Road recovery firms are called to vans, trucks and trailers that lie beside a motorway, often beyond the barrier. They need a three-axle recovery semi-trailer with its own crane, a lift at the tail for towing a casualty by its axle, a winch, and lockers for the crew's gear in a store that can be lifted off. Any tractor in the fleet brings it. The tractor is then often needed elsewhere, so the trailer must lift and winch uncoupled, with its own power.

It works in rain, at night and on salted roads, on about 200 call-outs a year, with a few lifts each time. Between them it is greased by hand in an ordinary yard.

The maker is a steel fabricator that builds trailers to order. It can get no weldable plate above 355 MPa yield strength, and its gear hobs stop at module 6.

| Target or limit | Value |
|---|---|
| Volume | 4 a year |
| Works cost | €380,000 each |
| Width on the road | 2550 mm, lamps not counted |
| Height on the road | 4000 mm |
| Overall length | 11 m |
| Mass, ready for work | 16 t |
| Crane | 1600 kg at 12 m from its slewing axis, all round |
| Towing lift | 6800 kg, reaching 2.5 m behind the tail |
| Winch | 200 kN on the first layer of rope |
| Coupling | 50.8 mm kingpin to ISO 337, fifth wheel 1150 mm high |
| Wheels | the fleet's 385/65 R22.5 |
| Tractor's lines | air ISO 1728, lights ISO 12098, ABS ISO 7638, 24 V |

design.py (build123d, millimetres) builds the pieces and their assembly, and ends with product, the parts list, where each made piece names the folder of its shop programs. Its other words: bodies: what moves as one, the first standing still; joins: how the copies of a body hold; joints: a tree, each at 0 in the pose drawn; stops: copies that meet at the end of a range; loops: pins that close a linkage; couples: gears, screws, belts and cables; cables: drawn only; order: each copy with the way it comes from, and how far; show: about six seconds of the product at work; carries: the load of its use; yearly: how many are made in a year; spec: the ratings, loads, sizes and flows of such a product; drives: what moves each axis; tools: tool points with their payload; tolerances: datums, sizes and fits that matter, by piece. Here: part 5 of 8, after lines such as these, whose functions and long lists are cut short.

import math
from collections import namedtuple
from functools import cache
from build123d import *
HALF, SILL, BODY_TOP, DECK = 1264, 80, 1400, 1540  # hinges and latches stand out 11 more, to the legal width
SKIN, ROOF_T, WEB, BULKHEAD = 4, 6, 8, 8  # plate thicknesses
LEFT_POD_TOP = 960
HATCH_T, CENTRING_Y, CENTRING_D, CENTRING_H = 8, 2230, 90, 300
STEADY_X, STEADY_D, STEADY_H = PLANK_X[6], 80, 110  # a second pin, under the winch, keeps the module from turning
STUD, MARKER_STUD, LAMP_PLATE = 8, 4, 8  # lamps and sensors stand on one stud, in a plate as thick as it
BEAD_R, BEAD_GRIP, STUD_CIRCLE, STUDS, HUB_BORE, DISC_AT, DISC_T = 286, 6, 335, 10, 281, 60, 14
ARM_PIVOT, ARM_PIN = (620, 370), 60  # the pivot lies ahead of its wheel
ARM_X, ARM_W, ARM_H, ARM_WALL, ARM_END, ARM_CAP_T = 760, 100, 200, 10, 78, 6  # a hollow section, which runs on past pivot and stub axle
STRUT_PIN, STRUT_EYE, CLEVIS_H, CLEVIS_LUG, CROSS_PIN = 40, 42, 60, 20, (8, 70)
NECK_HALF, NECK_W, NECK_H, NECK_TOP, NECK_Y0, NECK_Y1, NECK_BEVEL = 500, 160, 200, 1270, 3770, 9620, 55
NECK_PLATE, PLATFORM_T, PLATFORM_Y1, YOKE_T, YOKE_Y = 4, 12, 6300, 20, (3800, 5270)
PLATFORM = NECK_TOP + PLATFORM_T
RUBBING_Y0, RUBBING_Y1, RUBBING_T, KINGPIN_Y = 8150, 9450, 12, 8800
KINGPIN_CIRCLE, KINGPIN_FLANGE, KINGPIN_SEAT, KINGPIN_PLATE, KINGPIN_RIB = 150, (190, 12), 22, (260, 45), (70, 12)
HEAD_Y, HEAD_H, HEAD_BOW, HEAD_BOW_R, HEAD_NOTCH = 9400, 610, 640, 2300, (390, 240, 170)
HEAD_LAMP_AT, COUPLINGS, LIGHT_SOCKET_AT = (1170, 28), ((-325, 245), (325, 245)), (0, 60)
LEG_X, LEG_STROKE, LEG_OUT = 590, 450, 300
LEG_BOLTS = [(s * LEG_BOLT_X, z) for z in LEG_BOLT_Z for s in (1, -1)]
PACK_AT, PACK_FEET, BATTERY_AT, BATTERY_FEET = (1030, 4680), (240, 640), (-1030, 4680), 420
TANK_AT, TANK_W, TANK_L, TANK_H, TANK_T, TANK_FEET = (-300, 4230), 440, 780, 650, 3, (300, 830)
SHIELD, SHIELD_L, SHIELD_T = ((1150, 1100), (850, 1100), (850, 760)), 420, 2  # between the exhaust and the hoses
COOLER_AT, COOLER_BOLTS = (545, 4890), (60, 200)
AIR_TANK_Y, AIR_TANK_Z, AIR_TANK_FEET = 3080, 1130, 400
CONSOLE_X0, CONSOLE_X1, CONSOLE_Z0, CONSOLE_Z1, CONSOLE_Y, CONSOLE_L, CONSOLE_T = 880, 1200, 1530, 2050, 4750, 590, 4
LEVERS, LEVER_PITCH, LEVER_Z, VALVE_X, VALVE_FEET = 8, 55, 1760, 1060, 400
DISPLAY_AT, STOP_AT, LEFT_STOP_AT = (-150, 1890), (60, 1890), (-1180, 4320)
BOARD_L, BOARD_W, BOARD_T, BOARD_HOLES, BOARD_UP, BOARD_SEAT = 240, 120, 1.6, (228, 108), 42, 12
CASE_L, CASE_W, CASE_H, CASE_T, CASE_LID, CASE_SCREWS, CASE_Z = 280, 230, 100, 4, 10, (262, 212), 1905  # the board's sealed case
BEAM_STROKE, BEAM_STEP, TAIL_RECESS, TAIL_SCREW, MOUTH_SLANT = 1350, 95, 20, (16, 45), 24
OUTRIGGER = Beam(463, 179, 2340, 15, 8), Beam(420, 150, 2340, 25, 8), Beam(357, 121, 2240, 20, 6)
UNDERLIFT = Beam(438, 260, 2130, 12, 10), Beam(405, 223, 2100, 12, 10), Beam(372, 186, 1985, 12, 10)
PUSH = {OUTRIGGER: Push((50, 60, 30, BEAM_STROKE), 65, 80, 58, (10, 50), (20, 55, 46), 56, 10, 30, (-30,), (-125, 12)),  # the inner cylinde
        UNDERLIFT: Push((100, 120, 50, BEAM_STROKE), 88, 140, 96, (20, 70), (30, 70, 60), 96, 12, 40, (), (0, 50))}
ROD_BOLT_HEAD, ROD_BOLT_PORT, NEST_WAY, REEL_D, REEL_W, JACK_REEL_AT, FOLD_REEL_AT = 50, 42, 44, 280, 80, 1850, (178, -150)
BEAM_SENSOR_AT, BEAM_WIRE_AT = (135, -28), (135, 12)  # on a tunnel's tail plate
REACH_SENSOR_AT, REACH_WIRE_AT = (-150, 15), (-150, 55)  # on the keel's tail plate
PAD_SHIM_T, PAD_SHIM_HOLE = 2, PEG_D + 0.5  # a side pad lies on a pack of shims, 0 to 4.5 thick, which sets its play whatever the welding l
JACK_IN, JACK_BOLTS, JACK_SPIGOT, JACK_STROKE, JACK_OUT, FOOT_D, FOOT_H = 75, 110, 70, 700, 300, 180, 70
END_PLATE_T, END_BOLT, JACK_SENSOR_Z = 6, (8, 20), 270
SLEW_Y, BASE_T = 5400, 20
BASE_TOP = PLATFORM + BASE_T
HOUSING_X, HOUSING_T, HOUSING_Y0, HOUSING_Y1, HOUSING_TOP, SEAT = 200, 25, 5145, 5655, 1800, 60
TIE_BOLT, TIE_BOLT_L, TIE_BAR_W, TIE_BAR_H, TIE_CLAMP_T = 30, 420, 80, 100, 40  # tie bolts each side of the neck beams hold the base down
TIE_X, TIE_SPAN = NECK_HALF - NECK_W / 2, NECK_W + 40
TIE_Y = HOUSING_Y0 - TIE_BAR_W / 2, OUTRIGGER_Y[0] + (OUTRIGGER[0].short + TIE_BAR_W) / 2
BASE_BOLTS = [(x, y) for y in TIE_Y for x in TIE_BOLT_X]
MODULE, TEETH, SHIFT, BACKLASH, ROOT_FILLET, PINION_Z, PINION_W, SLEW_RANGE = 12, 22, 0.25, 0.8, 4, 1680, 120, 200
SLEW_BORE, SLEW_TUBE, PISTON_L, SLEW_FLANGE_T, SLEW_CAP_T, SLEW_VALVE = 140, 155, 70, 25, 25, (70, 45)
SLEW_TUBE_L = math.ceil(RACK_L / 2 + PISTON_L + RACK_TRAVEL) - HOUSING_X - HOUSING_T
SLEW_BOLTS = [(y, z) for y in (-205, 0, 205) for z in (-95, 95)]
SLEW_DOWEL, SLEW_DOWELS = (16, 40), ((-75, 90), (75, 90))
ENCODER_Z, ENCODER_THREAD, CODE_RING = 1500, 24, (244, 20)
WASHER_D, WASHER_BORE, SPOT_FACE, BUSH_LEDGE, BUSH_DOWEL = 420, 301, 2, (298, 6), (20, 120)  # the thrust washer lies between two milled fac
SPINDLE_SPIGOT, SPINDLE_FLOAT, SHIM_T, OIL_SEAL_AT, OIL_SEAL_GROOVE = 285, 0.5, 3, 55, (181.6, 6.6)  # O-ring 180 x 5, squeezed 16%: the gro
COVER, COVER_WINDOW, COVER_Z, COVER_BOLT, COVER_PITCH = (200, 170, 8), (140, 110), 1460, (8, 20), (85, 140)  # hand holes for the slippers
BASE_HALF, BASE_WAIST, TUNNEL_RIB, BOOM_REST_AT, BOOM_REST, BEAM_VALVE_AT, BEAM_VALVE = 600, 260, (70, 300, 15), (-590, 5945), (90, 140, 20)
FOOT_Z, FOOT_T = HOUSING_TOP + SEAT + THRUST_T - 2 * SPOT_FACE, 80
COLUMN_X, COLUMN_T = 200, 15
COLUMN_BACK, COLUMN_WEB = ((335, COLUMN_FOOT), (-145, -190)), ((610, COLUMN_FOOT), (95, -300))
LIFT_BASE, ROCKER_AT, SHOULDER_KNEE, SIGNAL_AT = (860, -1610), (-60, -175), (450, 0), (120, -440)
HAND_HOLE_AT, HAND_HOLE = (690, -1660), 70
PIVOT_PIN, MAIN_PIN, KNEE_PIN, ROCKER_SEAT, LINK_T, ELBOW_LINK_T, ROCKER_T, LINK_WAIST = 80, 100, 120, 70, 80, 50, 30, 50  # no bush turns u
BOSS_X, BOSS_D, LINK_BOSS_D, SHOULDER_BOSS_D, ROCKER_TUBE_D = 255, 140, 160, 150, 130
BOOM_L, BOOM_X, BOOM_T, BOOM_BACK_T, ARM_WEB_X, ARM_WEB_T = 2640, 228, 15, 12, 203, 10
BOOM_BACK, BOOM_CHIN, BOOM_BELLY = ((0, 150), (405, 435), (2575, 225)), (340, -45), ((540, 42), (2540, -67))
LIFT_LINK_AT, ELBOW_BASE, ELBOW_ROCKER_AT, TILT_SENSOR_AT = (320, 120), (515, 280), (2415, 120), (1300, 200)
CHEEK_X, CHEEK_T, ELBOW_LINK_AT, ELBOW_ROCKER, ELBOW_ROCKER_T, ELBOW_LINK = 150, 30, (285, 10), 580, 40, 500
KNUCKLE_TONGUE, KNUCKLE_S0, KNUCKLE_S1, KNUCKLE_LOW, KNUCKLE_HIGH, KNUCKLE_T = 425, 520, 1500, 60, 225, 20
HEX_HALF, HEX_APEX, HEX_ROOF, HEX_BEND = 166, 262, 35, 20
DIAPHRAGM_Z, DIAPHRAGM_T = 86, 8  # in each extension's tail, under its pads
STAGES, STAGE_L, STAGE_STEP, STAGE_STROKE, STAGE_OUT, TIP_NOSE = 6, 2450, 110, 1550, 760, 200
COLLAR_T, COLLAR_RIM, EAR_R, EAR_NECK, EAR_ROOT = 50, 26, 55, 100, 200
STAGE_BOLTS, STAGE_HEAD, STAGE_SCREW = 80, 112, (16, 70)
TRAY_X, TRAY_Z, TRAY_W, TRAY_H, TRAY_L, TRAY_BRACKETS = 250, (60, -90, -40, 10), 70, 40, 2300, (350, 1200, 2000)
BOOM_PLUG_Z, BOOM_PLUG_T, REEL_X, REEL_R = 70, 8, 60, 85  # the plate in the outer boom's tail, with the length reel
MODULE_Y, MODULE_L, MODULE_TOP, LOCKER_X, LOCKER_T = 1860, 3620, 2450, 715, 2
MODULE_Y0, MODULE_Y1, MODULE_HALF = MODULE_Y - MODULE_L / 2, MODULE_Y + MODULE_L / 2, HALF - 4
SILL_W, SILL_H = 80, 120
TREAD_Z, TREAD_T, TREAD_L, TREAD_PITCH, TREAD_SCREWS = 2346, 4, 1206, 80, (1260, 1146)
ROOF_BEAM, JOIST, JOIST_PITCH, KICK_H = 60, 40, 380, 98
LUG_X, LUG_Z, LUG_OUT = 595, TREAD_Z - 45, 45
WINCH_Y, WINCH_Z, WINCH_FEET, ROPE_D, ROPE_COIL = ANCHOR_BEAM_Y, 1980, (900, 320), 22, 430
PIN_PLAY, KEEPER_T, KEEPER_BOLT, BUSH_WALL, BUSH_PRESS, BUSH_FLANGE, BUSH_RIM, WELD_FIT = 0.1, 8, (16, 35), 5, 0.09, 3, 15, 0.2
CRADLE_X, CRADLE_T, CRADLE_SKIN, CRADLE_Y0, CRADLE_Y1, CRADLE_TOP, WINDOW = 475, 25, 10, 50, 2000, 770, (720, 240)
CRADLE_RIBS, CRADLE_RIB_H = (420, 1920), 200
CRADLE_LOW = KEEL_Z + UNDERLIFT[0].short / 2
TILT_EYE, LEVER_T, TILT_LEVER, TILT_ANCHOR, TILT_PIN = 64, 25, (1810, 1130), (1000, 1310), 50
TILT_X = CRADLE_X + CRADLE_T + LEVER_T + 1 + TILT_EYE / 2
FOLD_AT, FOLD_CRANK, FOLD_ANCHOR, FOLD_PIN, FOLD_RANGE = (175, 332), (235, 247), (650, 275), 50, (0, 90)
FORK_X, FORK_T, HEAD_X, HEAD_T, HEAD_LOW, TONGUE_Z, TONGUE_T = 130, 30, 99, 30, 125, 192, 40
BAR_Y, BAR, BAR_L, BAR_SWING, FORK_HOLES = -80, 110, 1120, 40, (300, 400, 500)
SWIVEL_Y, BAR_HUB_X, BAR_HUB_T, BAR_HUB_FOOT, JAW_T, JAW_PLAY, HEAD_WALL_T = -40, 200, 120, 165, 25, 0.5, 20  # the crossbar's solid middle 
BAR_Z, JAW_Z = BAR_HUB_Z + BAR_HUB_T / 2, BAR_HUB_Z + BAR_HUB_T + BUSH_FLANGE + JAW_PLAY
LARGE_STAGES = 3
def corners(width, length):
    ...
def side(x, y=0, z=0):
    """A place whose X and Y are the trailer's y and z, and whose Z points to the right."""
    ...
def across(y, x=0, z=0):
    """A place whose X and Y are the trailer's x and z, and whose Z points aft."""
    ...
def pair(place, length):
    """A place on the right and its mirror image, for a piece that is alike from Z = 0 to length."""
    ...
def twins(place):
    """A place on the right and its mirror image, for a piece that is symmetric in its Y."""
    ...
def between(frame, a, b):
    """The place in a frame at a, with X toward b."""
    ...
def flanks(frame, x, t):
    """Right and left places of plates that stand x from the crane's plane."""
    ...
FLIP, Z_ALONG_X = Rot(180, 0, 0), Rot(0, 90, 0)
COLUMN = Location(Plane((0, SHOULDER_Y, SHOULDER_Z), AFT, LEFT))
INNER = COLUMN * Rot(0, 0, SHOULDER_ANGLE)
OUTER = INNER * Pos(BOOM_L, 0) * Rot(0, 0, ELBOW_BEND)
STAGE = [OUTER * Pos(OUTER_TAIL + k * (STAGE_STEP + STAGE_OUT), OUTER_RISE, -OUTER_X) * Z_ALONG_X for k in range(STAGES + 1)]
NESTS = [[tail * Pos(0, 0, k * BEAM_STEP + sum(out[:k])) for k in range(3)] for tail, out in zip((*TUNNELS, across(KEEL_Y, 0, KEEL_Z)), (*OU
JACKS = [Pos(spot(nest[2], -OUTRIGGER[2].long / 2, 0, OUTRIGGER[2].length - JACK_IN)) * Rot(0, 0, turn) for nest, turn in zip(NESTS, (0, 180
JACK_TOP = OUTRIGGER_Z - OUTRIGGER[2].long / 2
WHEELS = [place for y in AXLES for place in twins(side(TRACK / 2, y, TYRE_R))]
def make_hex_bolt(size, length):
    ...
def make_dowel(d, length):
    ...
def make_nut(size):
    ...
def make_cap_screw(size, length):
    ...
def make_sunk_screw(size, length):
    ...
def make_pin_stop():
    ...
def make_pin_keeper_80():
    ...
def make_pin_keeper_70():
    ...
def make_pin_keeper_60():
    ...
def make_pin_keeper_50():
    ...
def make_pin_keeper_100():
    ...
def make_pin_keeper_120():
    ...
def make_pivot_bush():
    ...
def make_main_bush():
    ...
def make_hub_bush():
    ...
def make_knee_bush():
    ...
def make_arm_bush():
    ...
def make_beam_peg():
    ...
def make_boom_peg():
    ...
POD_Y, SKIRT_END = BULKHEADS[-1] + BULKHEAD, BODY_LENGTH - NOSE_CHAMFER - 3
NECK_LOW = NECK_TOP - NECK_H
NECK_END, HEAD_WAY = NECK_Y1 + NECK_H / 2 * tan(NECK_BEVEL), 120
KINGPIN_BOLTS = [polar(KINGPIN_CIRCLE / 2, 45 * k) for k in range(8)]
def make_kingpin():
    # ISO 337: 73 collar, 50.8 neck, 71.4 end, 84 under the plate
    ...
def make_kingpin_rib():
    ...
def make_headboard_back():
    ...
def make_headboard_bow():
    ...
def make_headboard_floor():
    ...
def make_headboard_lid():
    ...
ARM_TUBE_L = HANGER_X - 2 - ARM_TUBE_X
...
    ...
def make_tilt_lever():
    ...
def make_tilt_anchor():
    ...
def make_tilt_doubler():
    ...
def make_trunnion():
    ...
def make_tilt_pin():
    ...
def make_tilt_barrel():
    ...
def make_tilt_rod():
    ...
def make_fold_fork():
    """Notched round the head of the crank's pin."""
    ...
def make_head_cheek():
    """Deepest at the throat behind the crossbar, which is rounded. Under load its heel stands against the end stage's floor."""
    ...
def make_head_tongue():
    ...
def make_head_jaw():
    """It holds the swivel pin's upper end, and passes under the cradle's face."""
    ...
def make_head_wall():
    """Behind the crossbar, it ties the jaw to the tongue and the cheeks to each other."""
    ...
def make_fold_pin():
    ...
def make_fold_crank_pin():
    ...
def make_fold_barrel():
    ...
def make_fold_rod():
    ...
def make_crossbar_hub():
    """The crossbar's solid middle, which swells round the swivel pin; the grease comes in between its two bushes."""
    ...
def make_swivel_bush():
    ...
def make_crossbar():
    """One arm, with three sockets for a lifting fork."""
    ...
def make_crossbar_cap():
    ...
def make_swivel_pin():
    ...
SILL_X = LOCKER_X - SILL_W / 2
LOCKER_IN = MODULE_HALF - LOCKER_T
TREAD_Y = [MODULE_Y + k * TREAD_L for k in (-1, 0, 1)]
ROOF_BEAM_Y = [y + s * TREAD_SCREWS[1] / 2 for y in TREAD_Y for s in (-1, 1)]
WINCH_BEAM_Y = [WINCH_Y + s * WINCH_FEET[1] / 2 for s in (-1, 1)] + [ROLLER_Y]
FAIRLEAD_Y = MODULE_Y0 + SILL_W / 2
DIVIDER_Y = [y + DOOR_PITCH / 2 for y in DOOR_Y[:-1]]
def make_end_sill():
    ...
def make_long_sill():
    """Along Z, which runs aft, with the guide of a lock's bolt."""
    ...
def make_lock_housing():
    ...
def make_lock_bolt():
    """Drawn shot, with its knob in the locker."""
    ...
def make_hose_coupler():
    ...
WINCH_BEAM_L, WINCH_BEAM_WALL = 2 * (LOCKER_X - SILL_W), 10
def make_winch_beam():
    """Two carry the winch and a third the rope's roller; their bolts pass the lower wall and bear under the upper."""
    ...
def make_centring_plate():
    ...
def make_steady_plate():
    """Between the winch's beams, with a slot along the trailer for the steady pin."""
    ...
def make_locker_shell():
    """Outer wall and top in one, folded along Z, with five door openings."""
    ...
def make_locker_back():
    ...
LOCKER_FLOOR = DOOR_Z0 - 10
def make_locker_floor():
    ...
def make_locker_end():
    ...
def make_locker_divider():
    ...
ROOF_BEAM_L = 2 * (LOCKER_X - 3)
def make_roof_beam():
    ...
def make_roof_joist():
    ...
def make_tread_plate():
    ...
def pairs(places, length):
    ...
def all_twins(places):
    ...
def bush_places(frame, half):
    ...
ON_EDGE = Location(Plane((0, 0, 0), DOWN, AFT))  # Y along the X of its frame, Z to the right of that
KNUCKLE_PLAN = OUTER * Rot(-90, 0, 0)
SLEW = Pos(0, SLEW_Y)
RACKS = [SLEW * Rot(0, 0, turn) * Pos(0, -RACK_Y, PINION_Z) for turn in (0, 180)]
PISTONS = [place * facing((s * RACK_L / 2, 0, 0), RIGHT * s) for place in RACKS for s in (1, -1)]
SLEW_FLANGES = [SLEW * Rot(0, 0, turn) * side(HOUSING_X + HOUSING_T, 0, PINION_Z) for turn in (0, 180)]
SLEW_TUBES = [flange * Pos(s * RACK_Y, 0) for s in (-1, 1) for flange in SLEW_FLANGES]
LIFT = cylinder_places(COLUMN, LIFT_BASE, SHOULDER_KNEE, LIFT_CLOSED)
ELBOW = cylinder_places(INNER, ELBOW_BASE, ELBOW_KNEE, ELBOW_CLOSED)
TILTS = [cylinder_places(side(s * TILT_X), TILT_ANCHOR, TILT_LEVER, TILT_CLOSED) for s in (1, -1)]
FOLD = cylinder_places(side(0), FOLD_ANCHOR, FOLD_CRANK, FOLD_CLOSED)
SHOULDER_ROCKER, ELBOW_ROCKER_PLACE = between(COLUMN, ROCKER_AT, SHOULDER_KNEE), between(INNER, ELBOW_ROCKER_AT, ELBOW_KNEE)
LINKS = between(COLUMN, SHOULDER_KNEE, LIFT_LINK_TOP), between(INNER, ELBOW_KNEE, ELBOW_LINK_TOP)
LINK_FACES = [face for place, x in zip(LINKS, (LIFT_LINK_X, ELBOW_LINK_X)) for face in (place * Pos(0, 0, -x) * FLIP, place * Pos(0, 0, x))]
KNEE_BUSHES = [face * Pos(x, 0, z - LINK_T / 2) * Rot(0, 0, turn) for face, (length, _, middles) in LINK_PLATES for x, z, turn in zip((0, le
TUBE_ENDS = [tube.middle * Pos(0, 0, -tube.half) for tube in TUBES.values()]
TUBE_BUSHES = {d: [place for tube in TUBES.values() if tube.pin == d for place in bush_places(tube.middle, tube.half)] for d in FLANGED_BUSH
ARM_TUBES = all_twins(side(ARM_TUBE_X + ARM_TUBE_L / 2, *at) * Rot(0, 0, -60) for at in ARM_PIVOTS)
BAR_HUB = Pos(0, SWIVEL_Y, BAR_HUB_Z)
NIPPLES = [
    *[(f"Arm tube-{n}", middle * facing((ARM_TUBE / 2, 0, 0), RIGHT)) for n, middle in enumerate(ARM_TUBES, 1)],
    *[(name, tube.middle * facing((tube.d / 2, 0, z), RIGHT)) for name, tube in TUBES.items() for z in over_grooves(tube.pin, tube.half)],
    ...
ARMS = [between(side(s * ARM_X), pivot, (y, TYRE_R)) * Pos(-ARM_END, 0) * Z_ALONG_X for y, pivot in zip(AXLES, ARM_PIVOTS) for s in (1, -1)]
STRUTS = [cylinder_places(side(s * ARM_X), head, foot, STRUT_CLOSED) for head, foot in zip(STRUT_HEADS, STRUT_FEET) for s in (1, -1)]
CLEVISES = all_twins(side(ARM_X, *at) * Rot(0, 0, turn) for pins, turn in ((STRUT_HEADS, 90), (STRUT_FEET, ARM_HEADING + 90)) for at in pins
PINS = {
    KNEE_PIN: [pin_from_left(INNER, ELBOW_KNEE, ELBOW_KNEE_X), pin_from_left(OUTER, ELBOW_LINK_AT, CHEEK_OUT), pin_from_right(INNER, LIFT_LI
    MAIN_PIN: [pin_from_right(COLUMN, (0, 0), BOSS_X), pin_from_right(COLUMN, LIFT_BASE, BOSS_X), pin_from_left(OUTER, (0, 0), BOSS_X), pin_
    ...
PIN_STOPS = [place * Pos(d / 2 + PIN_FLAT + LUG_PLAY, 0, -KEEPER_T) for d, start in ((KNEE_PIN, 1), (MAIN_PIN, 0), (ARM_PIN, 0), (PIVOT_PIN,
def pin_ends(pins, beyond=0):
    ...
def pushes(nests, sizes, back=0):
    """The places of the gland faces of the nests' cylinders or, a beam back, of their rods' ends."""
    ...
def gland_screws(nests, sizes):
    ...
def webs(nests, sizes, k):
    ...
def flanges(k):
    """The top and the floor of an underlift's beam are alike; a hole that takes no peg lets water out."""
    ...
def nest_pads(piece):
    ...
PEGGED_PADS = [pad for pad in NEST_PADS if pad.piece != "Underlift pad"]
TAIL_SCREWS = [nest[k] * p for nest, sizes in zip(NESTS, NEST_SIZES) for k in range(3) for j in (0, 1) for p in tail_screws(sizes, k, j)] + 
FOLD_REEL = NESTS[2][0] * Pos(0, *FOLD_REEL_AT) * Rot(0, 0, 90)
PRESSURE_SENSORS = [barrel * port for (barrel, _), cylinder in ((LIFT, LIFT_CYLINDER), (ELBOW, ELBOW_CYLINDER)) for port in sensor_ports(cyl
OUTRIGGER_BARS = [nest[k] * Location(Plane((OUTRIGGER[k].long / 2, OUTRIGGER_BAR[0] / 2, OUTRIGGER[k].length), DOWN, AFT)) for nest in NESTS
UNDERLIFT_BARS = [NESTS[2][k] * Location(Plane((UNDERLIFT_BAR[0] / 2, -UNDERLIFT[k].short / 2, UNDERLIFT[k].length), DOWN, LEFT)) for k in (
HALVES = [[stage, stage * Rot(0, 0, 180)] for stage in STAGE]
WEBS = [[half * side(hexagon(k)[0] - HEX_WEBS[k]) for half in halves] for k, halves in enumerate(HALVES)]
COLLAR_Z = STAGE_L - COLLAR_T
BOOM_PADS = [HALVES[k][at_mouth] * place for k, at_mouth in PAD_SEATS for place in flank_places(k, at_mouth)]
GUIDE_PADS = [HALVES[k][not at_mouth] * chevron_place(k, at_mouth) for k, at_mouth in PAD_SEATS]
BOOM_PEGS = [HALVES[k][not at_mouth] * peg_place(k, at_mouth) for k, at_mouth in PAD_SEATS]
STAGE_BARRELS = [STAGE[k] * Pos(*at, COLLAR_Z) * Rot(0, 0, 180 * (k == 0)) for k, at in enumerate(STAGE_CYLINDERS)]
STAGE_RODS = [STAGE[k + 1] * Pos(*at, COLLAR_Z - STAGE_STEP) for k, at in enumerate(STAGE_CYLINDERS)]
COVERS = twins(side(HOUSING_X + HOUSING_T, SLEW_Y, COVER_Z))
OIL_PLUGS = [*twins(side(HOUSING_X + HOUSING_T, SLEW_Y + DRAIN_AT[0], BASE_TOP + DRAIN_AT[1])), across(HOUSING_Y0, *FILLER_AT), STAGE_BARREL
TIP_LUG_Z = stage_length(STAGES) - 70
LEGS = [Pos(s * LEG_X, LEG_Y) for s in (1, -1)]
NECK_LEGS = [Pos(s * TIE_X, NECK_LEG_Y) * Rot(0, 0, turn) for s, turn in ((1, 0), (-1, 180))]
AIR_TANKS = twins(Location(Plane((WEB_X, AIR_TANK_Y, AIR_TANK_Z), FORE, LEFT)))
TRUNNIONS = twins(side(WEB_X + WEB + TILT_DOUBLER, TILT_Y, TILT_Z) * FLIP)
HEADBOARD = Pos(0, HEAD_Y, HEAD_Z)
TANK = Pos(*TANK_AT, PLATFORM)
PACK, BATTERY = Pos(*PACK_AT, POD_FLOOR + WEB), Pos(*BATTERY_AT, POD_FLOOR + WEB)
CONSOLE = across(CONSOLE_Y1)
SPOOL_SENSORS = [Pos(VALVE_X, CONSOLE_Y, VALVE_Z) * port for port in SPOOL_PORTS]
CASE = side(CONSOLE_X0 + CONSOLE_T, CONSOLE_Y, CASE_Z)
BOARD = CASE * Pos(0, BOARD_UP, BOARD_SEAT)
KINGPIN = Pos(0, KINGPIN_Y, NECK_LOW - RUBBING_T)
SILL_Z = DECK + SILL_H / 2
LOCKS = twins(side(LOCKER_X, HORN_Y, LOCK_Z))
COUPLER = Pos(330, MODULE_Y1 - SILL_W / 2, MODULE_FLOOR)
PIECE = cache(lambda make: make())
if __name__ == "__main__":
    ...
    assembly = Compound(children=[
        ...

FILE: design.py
        *[across(KINGPIN_Y + y, 0, NECK_LOW) * PIECE(make_kingpin_rib) for y in (-KINGPIN_PLATE[0] / 2, KINGPIN_PLATE[0] / 2 + KINGPIN_RIB[1])],  # Kingpin rib
        KINGPIN * make_kingpin(),  # Kingpin-1
        *[KINGPIN * Pos(*at, KINGPIN_SEAT - KINGPIN_FLANGE[1]) * FLIP * make_hex_bolt(14, 35) for at in KINGPIN_BOLTS],  # Kingpin bolt
        HEADBOARD * make_headboard_floor(),  # Headboard floor-1
        HEADBOARD * Pos(0, HEAD_WAY) * make_sheet_grommet(),  # Sheet grommet-1
        HEADBOARD * across(SKIN) * make_headboard_back(),  # Headboard back-1
        HEADBOARD * Pos(0, 0, SKIN) * make_headboard_bow(),  # Headboard bow-1
        HEADBOARD * Pos(0, 0, HEAD_H - LAMP_PLATE) * make_headboard_lid(),  # Headboard lid-1
        *[HEADBOARD * Pos(s * HEAD_LAMP_AT[0], HEAD_LAMP_AT[1], HEAD_H) * PIECE(make_head_lamp) for s in (1, -1)],  # Head lamp
        *[p * PIECE(make_landing_leg) for p in LEGS],  # Landing leg
        *[p * PIECE(make_landing_foot) for p in LEGS],  # Landing foot
        *[p * PIECE(make_neck_leg) for p in NECK_LEGS],  # Neck leg
        *[p * PIECE(make_landing_foot) for p in NECK_LEGS],  # Neck foot
        *[across(YOKE_Y[1] - YOKE_T, s * LEG_X + x, z) * make_hex_bolt(20, 40) for x, z in LEG_BOLTS for s in (1, -1)],  # Leg bolt
        *[p * PIECE(make_trailing_arm) for p in ARMS],  # Trailing arm
        *[p * Pos(0, 0, z) * PIECE(make_arm_cap) for p in ARMS for z in (-ARM_CAP_T, ARM_L + 2 * ARM_END)],  # Arm cap
        *[p * Pos(0, 0, -ARM_TUBE_L / 2) * PIECE(make_arm_tube) for p in ARM_TUBES],  # Arm tube
        *[p * make_arm_bush() for tube in ARM_TUBES for p in bush_places(tube, ARM_TUBE_L / 2)],  # Arm bush
        *[p * PIECE(make_arm_pin) for p, _ in PINS[ARM_PIN]],  # Arm pin
        *[p * PIECE(make_strut_barrel) for p, _ in STRUTS],  # Strut barrel
        *[p * PIECE(make_strut_rod) for _, p in STRUTS],  # Strut rod
        *[p * PIECE(make_strut_clevis) for p in CLEVISES],  # Strut clevis
        *[p * PIECE(make_clevis_pin) for p in CLEVISES],  # Clevis pin
        *[p * CROSS_PIN_AT * FLIP * make_dowel(*CROSS_PIN) for p in CLEVISES],  # Cross pin
        *[p * PIECE(make_stub_axle) for p in all_twins(place * Rot(0, 0, 90) for place in WHEELS[::2])],  # Stub axle
        *[p * PIECE(make_hub) for p in WHEELS],  # Hub
        *[p * PIECE(make_rim) for p in WHEELS],  # Rim
        *[p * PIECE(make_tyre) for p in WHEELS],  # Tyre
        *[p * Pos(*at, DISC_AT + DISC_T) * PIECE(make_wheel_nut) for p in WHEELS for at in WHEEL_STUDS],  # Wheel nut
        *[p * PIECE(make_air_tank) for p in AIR_TANKS],  # Air tank
        *[p * Pos(s * AIR_TANK_FEET / 2, 0, -WEB) * FLIP * make_hex_bolt(12, 30) for s in (1, -1) for p in AIR_TANKS],  # Air tank bolt
        PACK * make_power_pack(),  # Power pack-1
        across(POD_Y + SHIELD_L) * make_heat_shield(),  # Heat shield-1
        BATTERY * make_battery_box(),  # Battery box-1
        *[p * Pos(0, 0, -WEB) * FLIP * make_hex_bolt(12, 30) for p in [PACK * Pos(*at) for at in corners(*PACK_FEET)] + [BATTERY * Pos(0, s * BATTERY_FEET / 2) for s in (1, -1)]],  # Pod bolt
        TANK * make_tank_floor(),  # Tank floor-1
        TANK * Pos(*TANK_OUTLET) * make_tank_valve(),  # Tank valve-1
        *[TANK * Pos(0, 0, TANK_FLOOR) * Rot(0, 0, turn) * PIECE(make_tank_wall) for turn in (0, 180)],  # Tank wall
        TANK * Pos(0, 0, TANK_FLOOR + TANK_H) * make_tank_lid(),  # Tank lid-1
        *[TANK * Pos(0, s * FILLER_Y, TANK_FLOOR + TANK_H + TANK_LID) * PIECE(make_tank_filter) for s in (1, -1)],  # Tank filter
        *[TANK * Pos(*at, TANK_FLOOR) * make_hex_bolt(12, 16) for at in corners(*TANK_FEET)],  # Tank bolt
        Pos(*COOLER_AT, PLATFORM) * make_oil_cooler(),  # Oil cooler-1
        *[Pos(COOLER_AT[0] + COOLER_BOLTS[0], COOLER_AT[1] + s * COOLER_BOLTS[1] / 2, NECK_TOP) * FLIP * make_hex_bolt(12, 35) for s in (1, -1)],  # Cooler bolt
        CONSOLE * make_console_shell(),  # Console shell-1
        Pos(CONSOLE_WAY_X, CONSOLE_Y, CONSOLE_Z0) * make_console_grommet(),  # Console grommet-1
        *[CONSOLE * Pos(0, 0, z) * PIECE(make_console_end) for z in (-SKIN, CONSOLE_L)],  # Console end
        CONSOLE * Pos(0, 0, 1) * make_console_cover(),  # Console cover-1
        *[p * make_cap_screw(4, 8) for z in CONSOLE_SCREWS for p in (side(CONSOLE_X1, CONSOLE_Y1 - z, CONSOLE_LOW_SCREW), Pos(CONSOLE_TOP_SCREW, CONSOLE_Y1 - z, CONSOLE_Z1))],  # Cover screw
        Pos(VALVE_X, CONSOLE_Y, VALVE_Z) * make_valve_bank(),  # Valve bank-1
        *[side(VALVE_X + 60, CONSOLE_Y + y, LEVER_Z) * PIECE(make_valve_lever) for y in LEVER_Y],  # Valve lever
        *[p * PIECE(make_spool_sensor) for p in SPOOL_SENSORS],  # Spool sensor
        *[Pos(VALVE_X, CONSOLE_Y + s * VALVE_FEET / 2, CONSOLE_Z0) * FLIP * make_hex_bolt(10, 25) for s in (1, -1)],  # Valve bolt
        side(CONSOLE_X1, CONSOLE_Y + DISPLAY_AT[0], DISPLAY_AT[1]) * make_display(),  # Display-1
        *[p * PIECE(make_stop_button) for p in (side(CONSOLE_X1, CONSOLE_Y + STOP_AT[0], STOP_AT[1]), Pos(*LEFT_STOP_AT, LEFT_POD_TOP))],  # Stop button
        BOARD * make_driver_board(),  # Driver board-1
        CASE * make_controller_case(),  # Controller case-1
        CASE * Pos(0, 0, CASE_H) * make_controller_lid(),  # Controller lid-1
        *[CASE * p * PIECE(make_cable_gland) for p in GLANDS],  # Cable gland
        *[CASE * Pos(*at, CASE_H + CASE_LID) * make_cap_screw(4, 16) for at in corners(*CASE_SCREWS)],  # Lid screw
        *[CASE * Pos(*at, -CONSOLE_T) * FLIP * make_hex_bolt(6, 12) for at in corners(*CASE_SCREWS)],  # Case bolt
        *[BOARD * Pos(*at, BOARD_T) * make_cap_screw(3, 8) for at in corners(*BOARD_HOLES)],  # Board screw
        Pos(0, 0, PLATFORM) * make_base_plate(),  # Base plate-1
        *[Pos(0, y, BASE_TOP) * PIECE(make_tie_bar) for y in TIE_Y],  # Tie bar
        *[Pos(s * TIE_X, y, NECK_LOW - TIE_CLAMP_T) * PIECE(make_tie_clamp) for y in TIE_Y for s in (1, -1)],  # Tie clamp
        *[Pos(*at, BASE_TOP + TIE_BAR_H) * make_hex_bolt(TIE_BOLT, TIE_BOLT_L) for at in BASE_BOLTS],  # Tie bolt
        *[Pos(*at, NECK_LOW - TIE_CLAMP_T) * FLIP * make_nut(TIE_BOLT) for at in BASE_BOLTS],  # Tie nut
        *[side(s * TIE_X - TUNNEL_RIB[2] / 2, TUNNEL_FRONT, BASE_TOP + TIE_BAR_H) * PIECE(make_tunnel_rib) for s in (1, -1)],  # Tunnel rib
        side(*BOOM_REST_AT, TUNNEL_TOP) * make_boom_rest(),  # Boom rest-1
        *[Pos(*at, TUNNEL_TOP) * PIECE(make_beam_valve) for at in BEAM_VALVE_AT],  # Beam valve
        *[p * PIECE(make_housing_wall) for p in pair(side(HOUSING_X), HOUSING_T)],  # Housing wall
        across(HOUSING_Y0 + HOUSING_T) * make_housing_end(),  # Housing end-1
        across(HOUSING_Y1) * make_housing_front(),  # Housing front-1
        *[p * PIECE(make_housing_cover) for p in COVERS],  # Housing cover
        *[p * Pos(*at, COVER[2]) * make_hex_bolt(*COVER_BOLT) for at in COVER_BOLTS for p in COVERS],  # Housing cover bolt
        *[p * make_oil_plug() for p in OIL_PLUGS],  # Oil plug
        SLEW * Pos(0, 0, BASE_TOP) * make_lower_seat(),  # Lower seat-1
        SLEW * Pos(0, 0, HOUSING_TOP) * make_upper_seat(),  # Upper seat-1
        SLEW * Pos(0, 0, BASE_TOP + SEAT + SLEW_BUSH_FLANGE) * FLIP * make_lower_slew_bush(),  # Lower slew bush-1
        SLEW * Pos(0, 0, HOUSING_TOP + BUSH_LEDGE[1]) * make_upper_slew_bush(),  # Upper slew bush-1
        *[SLEW * Pos(0, 0, HOUSING_TOP) * p * make_dowel(*BUSH_DOWEL) for p in BUSH_DOWELS],  # Bush dowel
        SLEW * Pos(0, 0, HOUSING_TOP + SEAT - SPOT_FACE) * make_thrust_washer(),  # Thrust washer-1
        *[SLEW * Rot(0, 0, turn) * across(HOUSING_Y1 - HOUSING_T - SLEW_Y, 0, PINION_Z) * PIECE(make_rack_slipper) for turn in (180, 0)],  # Rack slipper
        *[p * PIECE(make_slew_rack) for p in RACKS],  # Slew rack
        *[p * PIECE(make_slew_piston) for p in PISTONS],  # Slew piston
        *[p * Pos(0, 0, SEAL_AT) * PIECE(make_piston_seal) for p in PISTONS],  # Piston seal
        *[p * Pos(0, 0, SEAL_AT - SEAL_GROOVE[1] / 2 - BACK_UP) * PIECE(make_back_up_ring) for p in PISTONS],  # Back-up ring
        *[p * PIECE(make_slew_flange) for p in SLEW_FLANGES],  # Slew flange
        *[p * PIECE(make_slew_tube) for p in SLEW_TUBES],  # Slew tube
        *[p * Pos(0, 0, SLEW_TUBE_L) * PIECE(make_slew_cap) for p in SLEW_TUBES],  # Slew cap
        *[p * Pos(0, 0, SLEW_TUBE_L + SLEW_CAP_T) * PIECE(make_slew_valve) for p in SLEW_TUBES],  # Slew valve
        *[p * Pos(*at, SLEW_FLANGE_T) * make_hex_bolt(20, 50) for at in SLEW_BOLTS for p in SLEW_FLANGES],  # Slew bolt
        *[p * Pos(*at, SLEW_FLANGE_T) * FLIP * make_dowel(*SLEW_DOWEL) for at in SLEW_DOWELS for p in SLEW_FLANGES],  # Slew dowel
        *[p * PIECE(make_outrigger_tunnel) for p in webs(NESTS[:2], OUTRIGGER, 0)],  # Outrigger tunnel
        *[nest[0] * PIECE(make_tunnel_top) for nest in NESTS[:2]],  # Tunnel top
        *[nest[0] * PIECE(make_tunnel_floor) for nest in NESTS[:2]],  # Tunnel floor
        *[p * PIECE(make_outrigger_beam) for p in webs(NESTS[:2], OUTRIGGER, 1)],  # Outrigger beam
        *[nest[1] * PIECE(make_beam_top) for nest in NESTS[:2]],  # Beam top
        *[nest[1] * PIECE(make_beam_floor) for nest in NESTS[:2]],  # Beam floor
        *[p * PIECE(make_outrigger_end_beam) for p in webs(NESTS[:2], OUTRIGGER, 2)],  # Outrigger end beam
        *[nest[2] * PIECE(make_end_beam_top) for nest in NESTS[:2]],  # End beam top
        *[nest[2] * PIECE(make_end_beam_floor) for nest in NESTS[:2]],  # End beam floor
        *[nest[2] * Pos(0, 0, END_BEAM.length) * PIECE(make_outrigger_end_plate) for nest in NESTS[:2]],  # Outrigger end plate
        *[nest[2] * Pos(0, 0, END_BEAM.length + END_PLATE_T) * p * make_hex_bolt(*END_BOLT) for nest in NESTS[:2] for p in END_BOLTS],  # End plate bolt
        *[nest[2] * Pos(0, 0, JACK_REEL_AT) * PIECE(make_jack_hose_reel) for nest in NESTS[:2]],  # Jack hose reel
        *[nest[0] * Pos(*at, TAIL_RECESS) * FLIP * PIECE(make_beam_sensor) for nest, at in zip(NESTS, (BEAM_SENSOR_AT, BEAM_SENSOR_AT, REACH_SENSOR_AT))],  # Beam sensor
        *[p * PIECE(make_outrigger_mouth_bar) for p in OUTRIGGER_BARS],  # Outrigger mouth bar
        *[nest[0] * Pos(0, 0, TAIL_RECESS) * PIECE(make_tunnel_tail_plate) for nest in NESTS[:2]],  # Tunnel tail plate
        *[nest[1] * Pos(0, 0, TAIL_RECESS) * PIECE(make_beam_tail_plate) for nest in NESTS[:2]],  # Beam tail plate
        *[nest[2] * Pos(0, 0, TAIL_RECESS) * PIECE(make_end_beam_tail_plate) for nest in NESTS[:2]],  # End beam tail plate
        *[p * make_sunk_screw(*TAIL_SCREW) for p in TAIL_SCREWS],  # Tail screw
        *[p * PIECE(make_outrigger_barrel) for p in pushes(NESTS[:2], OUTRIGGER)],  # Outrigger barrel
        *[p * Pos(0, 0, -BEAM_STEP) * PIECE(make_outrigger_rod) for p in pushes(NESTS[:2], OUTRIGGER, 1)],  # Outrigger rod
        *[p * make_cap_screw(*PUSH[OUTRIGGER].gland_screw) for p in gland_screws(NESTS[:2], OUTRIGGER)],  # Outrigger gland screw
        *[p * Pos(0, 0, PUSH[OUTRIGGER].plate) * PIECE(make_outrigger_rod_bolt) for p in pushes(NESTS[:2], OUTRIGGER, 1)],  # Outrigger rod bolt
        *[pad.place * PIECE(make_outrigger_pad) for pad in nest_pads("Outrigger pad")],  # Outrigger pad
        *[pad.place * PIECE(make_outrigger_end_pad) for pad in nest_pads("Outrigger end pad")],  # Outrigger end pad
        *[pad.place * PIECE(make_pad_shim) for pad in nest_pads("Side pad")],  # Pad shim
        *[pad.place * Pos(0, 0, PAD_SHIM_T) * PIECE(make_side_pad) for pad in nest_pads("Side pad")],  # Side pad
        *[pad.place * make_beam_peg() for pad in PEGGED_PADS],  # Beam peg

        *[p * PIECE(make_jack_barrel) for p in JACKS],  # Jack barrel
        *[p * Pos(0, 0, FOOT_H - JACK_TOP) * PIECE(make_jack_rod) for p in JACKS],  # Jack rod
        *[p * Pos(0, 0, -JACK_TOP) * PIECE(make_jack_foot) for p in JACKS],  # Jack foot
        *[p * Pos(0, 0, 35 - JACK_TOP) * FLIP * make_cap_screw(20, 70) for p in JACKS],  # Foot screw
        *[p * Pos(s * JACK_BOLTS / 2, v, -JACK_FLANGE) * FLIP * make_hex_bolt(12, 35) for p in JACKS for s, v in JACK_BOLT_SIDES],  # Jack bolt
        *[p * PIECE(make_pressure_sensor) for p in PRESSURE_SENSORS],  # Pressure sensor
        *[p * PIECE(make_grease_nipple) for _, p in NIPPLES],  # Grease nipple
        SLEW * Pos(0, 0, BASE_TOP) * make_spindle(),  # Spindle-1
        SLEW * Pos(0, 0, ENCODER_Z - CODE_RING[1] / 2) * make_code_ring(),  # Code ring-1
        SLEW * Pos(0, 0, BASE_TOP + OIL_SEAL_AT) * make_spindle_seal(),  # Spindle seal-1
        SLEW * Pos(0, 0, BASE_TOP - SPINDLE_FLOAT) * make_spindle_shim(),  # Spindle shim-1
        SLEW * Pos(0, 0, BASE_TOP - SPINDLE_FLOAT) * FLIP * make_spindle_keeper(),  # Spindle keeper-1
        *[SLEW * Pos(*at, BASE_TOP - SPINDLE_FLOAT - 15) * FLIP * make_hex_bolt(12, 35) for at in SPINDLE_SCREWS],  # Spindle bolt
        SLEW * Pos(0, 0, FOOT_Z) * make_column_foot(),  # Column foot-1
        *[p * PIECE(make_column_side) for p in flanks(COLUMN, COLUMN_X, COLUMN_T)],  # Column side
        *[p * PIECE(make_column_ring) for p in flanks(COLUMN * Pos(*HAND_HOLE_AT), COLUMN_OUT, COLUMN_T)],  # Column ring
        between(COLUMN, *COLUMN_BACK) * ON_EDGE * make_column_back(),  # Column back-1
        between(COLUMN, *COLUMN_WEB) * ON_EDGE * make_column_web(),  # Column web-1
        TUBE_ENDS[0] * make_shoulder_tube(),  # Shoulder tube-1
        TUBE_ENDS[3] * make_rocker_tube(),  # Rocker tube-1
        *[p * PIECE(make_lift_boss) for p in flanks(COLUMN * Pos(*LIFT_BASE), LIFT_BOSS_X, BOSS_X - LIFT_BOSS_X)],  # Lift boss
        COLUMN * Pos(*SIGNAL_AT, COLUMN_OUT) * make_signal_lamp(),  # Signal lamp-1
        across(HOUSING_Y0, 0, ENCODER_Z) * make_slew_sensor(),  # Slew sensor-1
        INNER * Pos(*TILT_SENSOR_AT, BOOM_X + BOOM_T) * make_sensor(),  # Boom angle sensor-1
        *[p * make_main_bush() for p in TUBE_BUSHES[MAIN_PIN]],  # Main bush
        *[p * make_pivot_bush() for p in TUBE_BUSHES[PIVOT_PIN]],  # Pivot bush
        *[p * make_hub_bush() for p in TUBE_BUSHES[KNEE_PIN]],  # Hub bush
        LIFT[0] * make_lift_barrel(),  # Lift barrel-1
        LIFT[1] * make_lift_rod(),  # Lift rod-1
        *[p * PIECE(make_shoulder_rocker) for p in flanks(SHOULDER_ROCKER, ROCKER_X, ROCKER_T)],  # Shoulder rocker
        *[p * PIECE(make_shoulder_link) for p in LINK_FACES[:2]],  # Shoulder link
        LINKS[0] * Pos(SHOULDER_LINK / 2 + 10, 0, -LIFT_LINK_X) * make_shoulder_link_tie(),  # Shoulder link tie-1
        *[p * PIECE(make_elbow_rocker) for p in flanks(ELBOW_ROCKER_PLACE, ELBOW_ROCKER_X, ELBOW_ROCKER_T)],  # Elbow rocker
        TUBE_ENDS[4] * make_rocker_hub(),  # Rocker hub-1
        *[p * PIECE(make_elbow_link) for p in LINK_FACES[2:]],  # Elbow link
        *[p * Pos(0, 0, ELBOW_LINK_T) * PIECE(make_link_ring) for p in LINK_FACES[2:]],  # Link ring
        LINKS[1] * Pos(ELBOW_LINK, 0, -ELBOW_LINK_X) * make_elbow_link_tie(),  # Elbow link tie-1
        *[p * make_knee_bush() for p in KNEE_BUSHES],  # Knee bush
        *[p * PIECE(make_boom_side) for p in flanks(INNER, BOOM_X, BOOM_T)],  # Boom side
        INNER * Pos(0, 0, -BOOM_X) * make_boom_back(),  # Boom back-1
        *[p * PIECE(make_boom_web) for p in flanks(INNER, ARM_WEB_X, ARM_WEB_T)],  # Boom web
        INNER * Pos(*TILT_SENSOR_AT, ARM_WEB_X) * make_wire_grommet(),  # Wire grommet-1
        *[p * side(FLANGE_FROM) * PIECE(make_boom_flange) for p in flanks(between(INNER, *BOOM_BELLY), ARM_WEB_X, BOOM_X - ARM_WEB_X)],  # Boom flange
        *[p * PIECE(make_shoulder_boss) for p in flanks(INNER, SHOULDER_TUBE_X + 1, BOSS_X - SHOULDER_TUBE_X - 1)],  # Shoulder boss
        *[p * PIECE(make_boom_boss) for at in BOOM_BOSSES for p in flanks(INNER * Pos(*at), ARM_WEB_X, BOSS_X - ARM_WEB_X)],  # Boom boss
        *[p * PIECE(make_link_boss) for at in LINK_BOSSES for p in flanks(INNER * Pos(*at), ARM_WEB_X, BOSS_X - ARM_WEB_X)],  # Link boss
        ELBOW[0] * make_elbow_barrel(),  # Elbow barrel-1
        ELBOW[1] * make_elbow_rod(),  # Elbow rod-1
        *[p * PIECE(make_knuckle_cheek) for p in flanks(OUTER, CHEEK_X, CHEEK_T)],  # Knuckle cheek
        TUBE_ENDS[1] * make_elbow_tube(),  # Elbow tube-1
        KNUCKLE_PLAN * Pos(0, 0, KNUCKLE_HIGH - KNUCKLE_T) * make_knuckle_top(),  # Knuckle top-1
        KNUCKLE_PLAN * Pos(0, 0, KNUCKLE_LOW) * make_knuckle_floor(),  # Knuckle floor-1
        OUTER * Pos(KNUCKLE_S0, KNUCKLE_LOW + KNUCKLE_T) * Z_ALONG_X * make_knuckle_wall(),  # Knuckle wall-1
        between(KNUCKLE_PLAN, *KNUCKLE_DIAGONAL) * across(0, 0, KNUCKLE_LOW + KNUCKLE_T) * make_knuckle_brace(),  # Knuckle brace-1
        *[p * PIECE(make_outer_boom_ridge) for p in HALVES[0]],  # Outer boom ridge
        *[p * PIECE(make_outer_boom_web) for p in WEBS[0]],  # Outer boom web
        HALVES[0][1] * side(HEX_HALF) * make_outer_boom_doubler(),  # Outer boom doubler-1
        STAGE[0] * Pos(0, 0, COLLAR_Z) * make_outer_boom_collar(),  # Outer boom collar-1
        *[p * PIECE(make_extension_1_ridge) for p in HALVES[1]],  # Extension 1 ridge
        *[p * PIECE(make_extension_1_web) for p in WEBS[1]],  # Extension 1 web
        STAGE[1] * Pos(0, 0, COLLAR_Z) * make_extension_1_collar(),  # Extension 1 collar-1
        STAGE[1] * Pos(0, 0, DIAPHRAGM_Z) * make_extension_1_diaphragm(),  # Extension 1 diaphragm-1
        *[p * PIECE(make_extension_2_ridge) for p in HALVES[2]],  # Extension 2 ridge
        *[p * PIECE(make_extension_2_web) for p in WEBS[2]],  # Extension 2 web
        STAGE[2] * Pos(0, 0, COLLAR_Z) * make_extension_2_collar(),  # Extension 2 collar-1
        STAGE[2] * Pos(0, 0, DIAPHRAGM_Z) * make_extension_2_diaphragm(),  # Extension 2 diaphragm-1
        *[p * PIECE(make_extension_3_ridge) for p in HALVES[3]],  # Extension 3 ridge
        *[p * PIECE(make_extension_3_web) for p in WEBS[3]],  # Extension 3 web
        STAGE[3] * Pos(0, 0, COLLAR_Z) * make_extension_3_collar(),  # Extension 3 collar-1
        STAGE[3] * Pos(0, 0, DIAPHRAGM_Z) * make_extension_3_diaphragm(),  # Extension 3 diaphragm-1
        *[p * PIECE(make_extension_4_ridge) for p in HALVES[4]],  # Extension 4 ridge
        *[p * PIECE(make_extension_4_web) for p in WEBS[4]],  # Extension 4 web
        STAGE[4] * Pos(0, 0, COLLAR_Z) * make_extension_4_collar(),  # Extension 4 collar-1
        STAGE[4] * Pos(0, 0, DIAPHRAGM_Z) * make_extension_4_diaphragm(),  # Extension 4 diaphragm-1
        *[p * PIECE(make_extension_5_ridge) for p in HALVES[5]],  # Extension 5 ridge
        *[p * PIECE(make_extension_5_web) for p in WEBS[5]],  # Extension 5 web
        STAGE[5] * Pos(0, 0, COLLAR_Z) * make_extension_5_collar(),  # Extension 5 collar-1
        STAGE[5] * Pos(0, 0, DIAPHRAGM_Z) * make_extension_5_diaphragm(),  # Extension 5 diaphragm-1
        *[p * PIECE(make_extension_6_ridge) for p in HALVES[6]],  # Extension 6 ridge
        *[p * PIECE(make_extension_6_web) for p in WEBS[6]],  # Extension 6 web
        STAGE[6] * Pos(0, 0, COLLAR_Z) * make_extension_6_collar(),  # Extension 6 collar-1
        STAGE[6] * Pos(0, 0, DIAPHRAGM_Z) * make_extension_6_diaphragm(),  # Extension 6 diaphragm-1
        STAGE[-1] * Pos(0, 0, stage_length(STAGES)) * make_tip_plate(),  # Tip plate-1
        STAGE[-1] * Pos(0, 0, TIP_LUG_Z) * make_tip_lug(),  # Tip lug-1
        *[p * PIECE(make_boom_pad) for p in BOOM_PADS[:4]],  # Boom pad
        *[p * PIECE(make_boom_pad_2) for p in BOOM_PADS[4:8]],  # Boom pad 2
        *[p * PIECE(make_boom_pad_3) for p in BOOM_PADS[8:12]],  # Boom pad 3
        *[p * PIECE(make_boom_pad_4) for p in BOOM_PADS[12:16]],  # Boom pad 4
        *[p * PIECE(make_boom_pad_5) for p in BOOM_PADS[16:20]],  # Boom pad 5
        *[p * PIECE(make_boom_pad_6) for p in BOOM_PADS[20:]],  # Boom pad 6
        *[p * PIECE(make_boom_pocket) for p in BOOM_PADS[:4]],  # Boom pocket
        *[p * PIECE(make_boom_pocket_2) for p in BOOM_PADS[4:8]],  # Boom pocket 2
        *[p * PIECE(make_boom_pocket_3) for p in BOOM_PADS[8:12]],  # Boom pocket 3
        *[p * PIECE(make_boom_pocket_4) for p in BOOM_PADS[12:16]],  # Boom pocket 4
        *[p * PIECE(make_boom_pocket_5) for p in BOOM_PADS[16:20]],  # Boom pocket 5
        *[p * PIECE(make_boom_pocket_6) for p in BOOM_PADS[20:]],  # Boom pocket 6
        *[p * PIECE(make_guide_pad) for p in GUIDE_PADS],  # Guide pad
        *[p * make_boom_peg() for p in BOOM_PEGS],  # Boom peg
        *[p * PIECE(make_large_stage_barrel) for p in STAGE_BARRELS[:LARGE_STAGES]],  # Large stage barrel
        *[p * PIECE(make_large_stage_rod) for p in STAGE_RODS[:LARGE_STAGES]],  # Large stage rod
        *[p * PIECE(make_stage_barrel) for p in STAGE_BARRELS[LARGE_STAGES:]],  # Stage barrel
        *[p * PIECE(make_stage_rod) for p in STAGE_RODS[LARGE_STAGES:]],  # Stage rod
        *[p * Pos(s * STAGE_BOLTS / 2, 0, COLLAR_T) * make_cap_screw(*STAGE_SCREW) for p in STAGE_BARRELS for s in (1, -1)],  # Stage gland screw
        *[p * Pos(0, 0, STAGE_STEP + COLLAR_T) * make_hex_bolt(20, 80) for p in STAGE_RODS],  # Stage rod bolt
        *[p * DIVIDER_PORT * PIECE(make_flow_divider) for p in STAGE_BARRELS[:-1]],  # Flow divider
        *[STAGE[k] * Pos(TRAY_X, z, COLLAR_Z - TRAY_L) * PIECE(make_hose_tray) for k, z in enumerate(TRAY_Z)],  # Hose tray
        *[STAGE[0] * Pos(0, TRAY_Z[0], z) * PIECE(make_tray_bracket) for z in TRAY_BRACKETS],  # Tray bracket
        STAGE[0] * Pos(0, 0, BOOM_PLUG_Z) * make_boom_plug(),  # Boom plug-1
        STAGE[0] * Pos(REEL_X, 0, BOOM_PLUG_Z) * FLIP * make_length_reel(),  # Length reel-1
        PINS[KNEE_PIN][0][0] * make_elbow_knee_pin(),  # Elbow knee pin-1
        PINS[KNEE_PIN][1][0] * make_cheek_pin(),  # Cheek pin-1
        *[p * PIECE(make_link_pin) for p, _ in PINS[KNEE_PIN][2:]],  # Link pin
        *[p * PIECE(make_main_pin) for p, _ in PINS[MAIN_PIN]],  # Main pin
        *[p * PIECE(make_pin_stop) for p in PIN_STOPS],  # Pin stop
        COLUMN * Pos(*ROCKER_AT, -ROCKER_X) * make_rocker_pin(),  # Rocker pin-1
        COLUMN * Pos(*SHOULDER_KNEE, -ROCKER_X) * make_shoulder_knee_pin(),  # Shoulder knee pin-1
        *[p * PIECE(make_tilt_pin) for p, _ in PINS[TILT_PIN][:4]],  # Tilt pin
        *[p * PIECE(make_fold_pin) for p, _ in PINS[FOLD_PIN][4:6]],  # Fold pin
        PINS[FOLD_PIN][6][0] * make_fold_crank_pin(),  # Fold crank pin-1
        PINS[PIVOT_PIN][0][0] * make_swivel_pin(),  # Swivel pin-1
        *[p * make_pin_keeper_120() for p in pin_ends(PINS[KNEE_PIN])],  # Pin keeper 120
        *[p * make_pin_keeper_100() for p in pin_ends(PINS[MAIN_PIN])],  # Pin keeper 100
        *[p * make_pin_keeper_80() for p in pin_ends(PINS[PIVOT_PIN])],  # Pin keeper 80
        *[p * make_pin_keeper_70() for p in pin_ends(PINS[ROCKER_SEAT])],  # Pin keeper 70
        *[p * make_pin_keeper_60() for p in pin_ends(PINS[ARM_PIN])],  # Pin keeper 60
        *[p * make_pin_keeper_50() for p in pin_ends(PINS[TILT_PIN])],  # Pin keeper 50
        *[p * make_hex_bolt(*KEEPER_BOLT) for pins in PINS.values() for p in pin_ends(pins, KEEPER_T)],  # Keeper bolt
        *[p * PIECE(make_keel) for p in webs(NESTS[2:], UNDERLIFT, 0)],  # Keel
        *[p * PIECE(make_keel_flange) for p in flanges(0)],  # Keel flange
        *[p * PIECE(make_underlift_stage) for p in webs(NESTS[2:], UNDERLIFT, 1)],  # Underlift stage
        *[p * PIECE(make_stage_flange) for p in flanges(1)],  # Stage flange
        *[p * PIECE(make_underlift_end_stage) for p in webs(NESTS[2:], UNDERLIFT, 2)],  # Underlift end stage
        *[p * PIECE(make_end_stage_flange) for p in flanges(2)],  # End stage flange
        FOLD_REEL * make_fold_hose_reel(),  # Fold hose reel-1
        *[p * PIECE(make_underlift_mouth_bar) for p in UNDERLIFT_BARS],  # Underlift mouth bar
        NESTS[2][0] * Pos(0, 0, TAIL_RECESS) * make_keel_tail_plate(),  # Keel tail plate-1
        NESTS[2][1] * Pos(0, 0, TAIL_RECESS) * make_stage_tail_plate(),  # Stage tail plate-1
        NESTS[2][2] * Pos(0, 0, TAIL_RECESS) * make_end_stage_tail_plate(),  # End stage tail plate-1
        *[p * PIECE(make_underlift_barrel) for p in pushes(NESTS[2:], UNDERLIFT)],  # Underlift barrel
        *[p * Pos(0, 0, -BEAM_STEP) * PIECE(make_underlift_rod) for p in pushes(NESTS[2:], UNDERLIFT, 1)],  # Underlift rod
        *[p * make_cap_screw(*PUSH[UNDERLIFT].gland_screw) for p in gland_screws(NESTS[2:], UNDERLIFT)],  # Underlift gland screw
        *[p * Pos(0, 0, PUSH[UNDERLIFT].plate) * PIECE(make_underlift_rod_bolt) for p in pushes(NESTS[2:], UNDERLIFT, 1)],  # Underlift rod bolt
        *[pad.place * PIECE(make_underlift_pad) for pad in nest_pads("Underlift pad")],  # Underlift pad
        *[pad.place * PIECE(make_underlift_pocket) for pad in nest_pads("Underlift pad")],  # Underlift pocket
        Pos(0, 0, CRADLE_LOW) * make_cradle_floor(),  # Cradle floor-1
        *[p * PIECE(make_cradle_side) for p in pair(side(CRADLE_X), CRADLE_T)],  # Cradle side
        *[across(y + CRADLE_T / 2, 0, CRADLE_LOW + CRADLE_SKIN) * PIECE(make_cradle_rib) for y in CRADLE_RIBS],  # Cradle rib
        across(CRADLE_Y0 + 20) * make_cradle_face(),  # Cradle face-1
        Pos(0, CRADLE_Y0, CRADLE_LOW + 2) * make_cradle_lip(),  # Cradle lip-1
        Pos(0, 0, CRADLE_TOP - CRADLE_SKIN) * make_cradle_top(),  # Cradle top-1
        TUBE_ENDS[2] * make_tilt_tube(),  # Tilt tube-1
        *[p * PIECE(make_tilt_lever) for p in pairs((side(TILT_X - TILT_GRIP / 2), side(TILT_X + TILT_GRIP / 2 - LEVER_T)), LEVER_T)],  # Tilt lever
        *[p * PIECE(make_tilt_anchor) for p in pairs((side(TILT_X - TILT_GRIP / 2), side(TILT_X + TILT_GRIP / 2 - LEVER_T)), LEVER_T)],  # Tilt anchor
        *[p * PIECE(make_tilt_doubler) for p in TRUNNIONS],  # Tilt doubler
        *[p * PIECE(make_trunnion) for p in TRUNNIONS],  # Trunnion
        *[p * Pos(0, s * TILT_BOLTS / 2, -TILT_FLANGE) * FLIP * make_hex_bolt(12, 30) for s in (1, -1) for p in TRUNNIONS],  # Trunnion bolt
        *[p * PIECE(make_tilt_barrel) for p, _ in TILTS],  # Tilt barrel
        *[p * PIECE(make_tilt_rod) for _, p in TILTS],  # Tilt rod
        *[p * PIECE(make_fold_fork) for p in pair(side(FORK_X), FORK_T)],  # Fold fork
        *[p * PIECE(make_head_cheek) for p in pair(side(HEAD_X), HEAD_T)],  # Head cheek
        Pos(0, 0, TONGUE_Z) * make_head_tongue(),  # Head tongue-1
        Pos(0, 0, JAW_Z) * make_head_jaw(),  # Head jaw-1
        across(HEAD_WALL_Y + HEAD_WALL_T) * make_head_wall(),  # Head wall-1
        FOLD[0] * make_fold_barrel(),  # Fold barrel-1
        FOLD[1] * make_fold_rod(),  # Fold rod-1
        BAR_HUB * make_crossbar_hub(),  # Crossbar hub-1
        *[p * make_swivel_bush() for p in bush_places(Pos(0, SWIVEL_Y, BAR_Z), BAR_HUB_T / 2 + BUSH_FLANGE)],  # Swivel bush
        *[p * PIECE(make_crossbar) for p in twins(side(BAR_HUB_X, BAR_Y, BAR_Z))],  # Crossbar
        *[p * PIECE(make_crossbar_cap) for p in twins(side(BAR_L / 2, BAR_Y, BAR_Z))],  # Crossbar cap
        *[side(-LOCKER_IN, y, SILL_Z) * PIECE(make_end_sill) for y in (FAIRLEAD_Y, MODULE_Y1 - SILL_W / 2)],  # End sill
        *[across(MODULE_Y1 - SILL_W, s * SILL_X, SILL_Z) * PIECE(make_long_sill) for s in (1, -1)],  # Long sill
        *[p * PIECE(make_lock_housing) for p in LOCKS],  # Lock housing
        *[p * PIECE(make_lock_bolt) for p in LOCKS],  # Lock bolt
        COUPLER * make_hose_coupler(),  # Hose coupler-1
        *[side(-WINCH_BEAM_L / 2, y, SILL_Z) * PIECE(make_winch_beam) for y in WINCH_BEAM_Y],  # Winch beam
        Pos(0, CENTRING_Y, DECK) * make_centring_plate(),  # Centring plate-1
        Pos(STEADY_X, WINCH_Y, DECK + 2 * WINCH_BEAM_WALL) * make_steady_plate(),  # Steady plate-1
        *[p * PIECE(make_locker_shell) for p in pair(across(MODULE_Y1), MODULE_L)],  # Locker shell
        *[p * PIECE(make_locker_back) for p in pair(side(LOCKER_X - 3), 3)],  # Locker back
        *[p * PIECE(make_locker_floor) for p in pair(Pos(0, 0, LOCKER_FLOOR), 3)],  # Locker floor
        *[p * PIECE(make_locker_end) for p in pairs((across(MODULE_Y0 + 12), across(MODULE_Y1 - 10)), LOCKER_T)],  # Locker end
        *[p * PIECE(make_locker_divider) for p in pairs((across(y + LOCKER_T / 2) for y in DIVIDER_Y), LOCKER_T)],  # Locker divider
        *[side(-ROOF_BEAM_L / 2, y, LUG_Z) * PIECE(make_roof_beam) for y in ROOF_BEAM_Y],  # Roof beam
        *[side(-ROOF_BEAM_L / 2, y + s * JOIST_PITCH / 2, TREAD_Z - JOIST / 2) * PIECE(make_roof_joist) for y in TREAD_Y for s in (-1, 1)],  # Roof joist
        *[Pos(0, y, TREAD_Z) * PIECE(make_tread_plate) for y in TREAD_Y],  # Tread plate
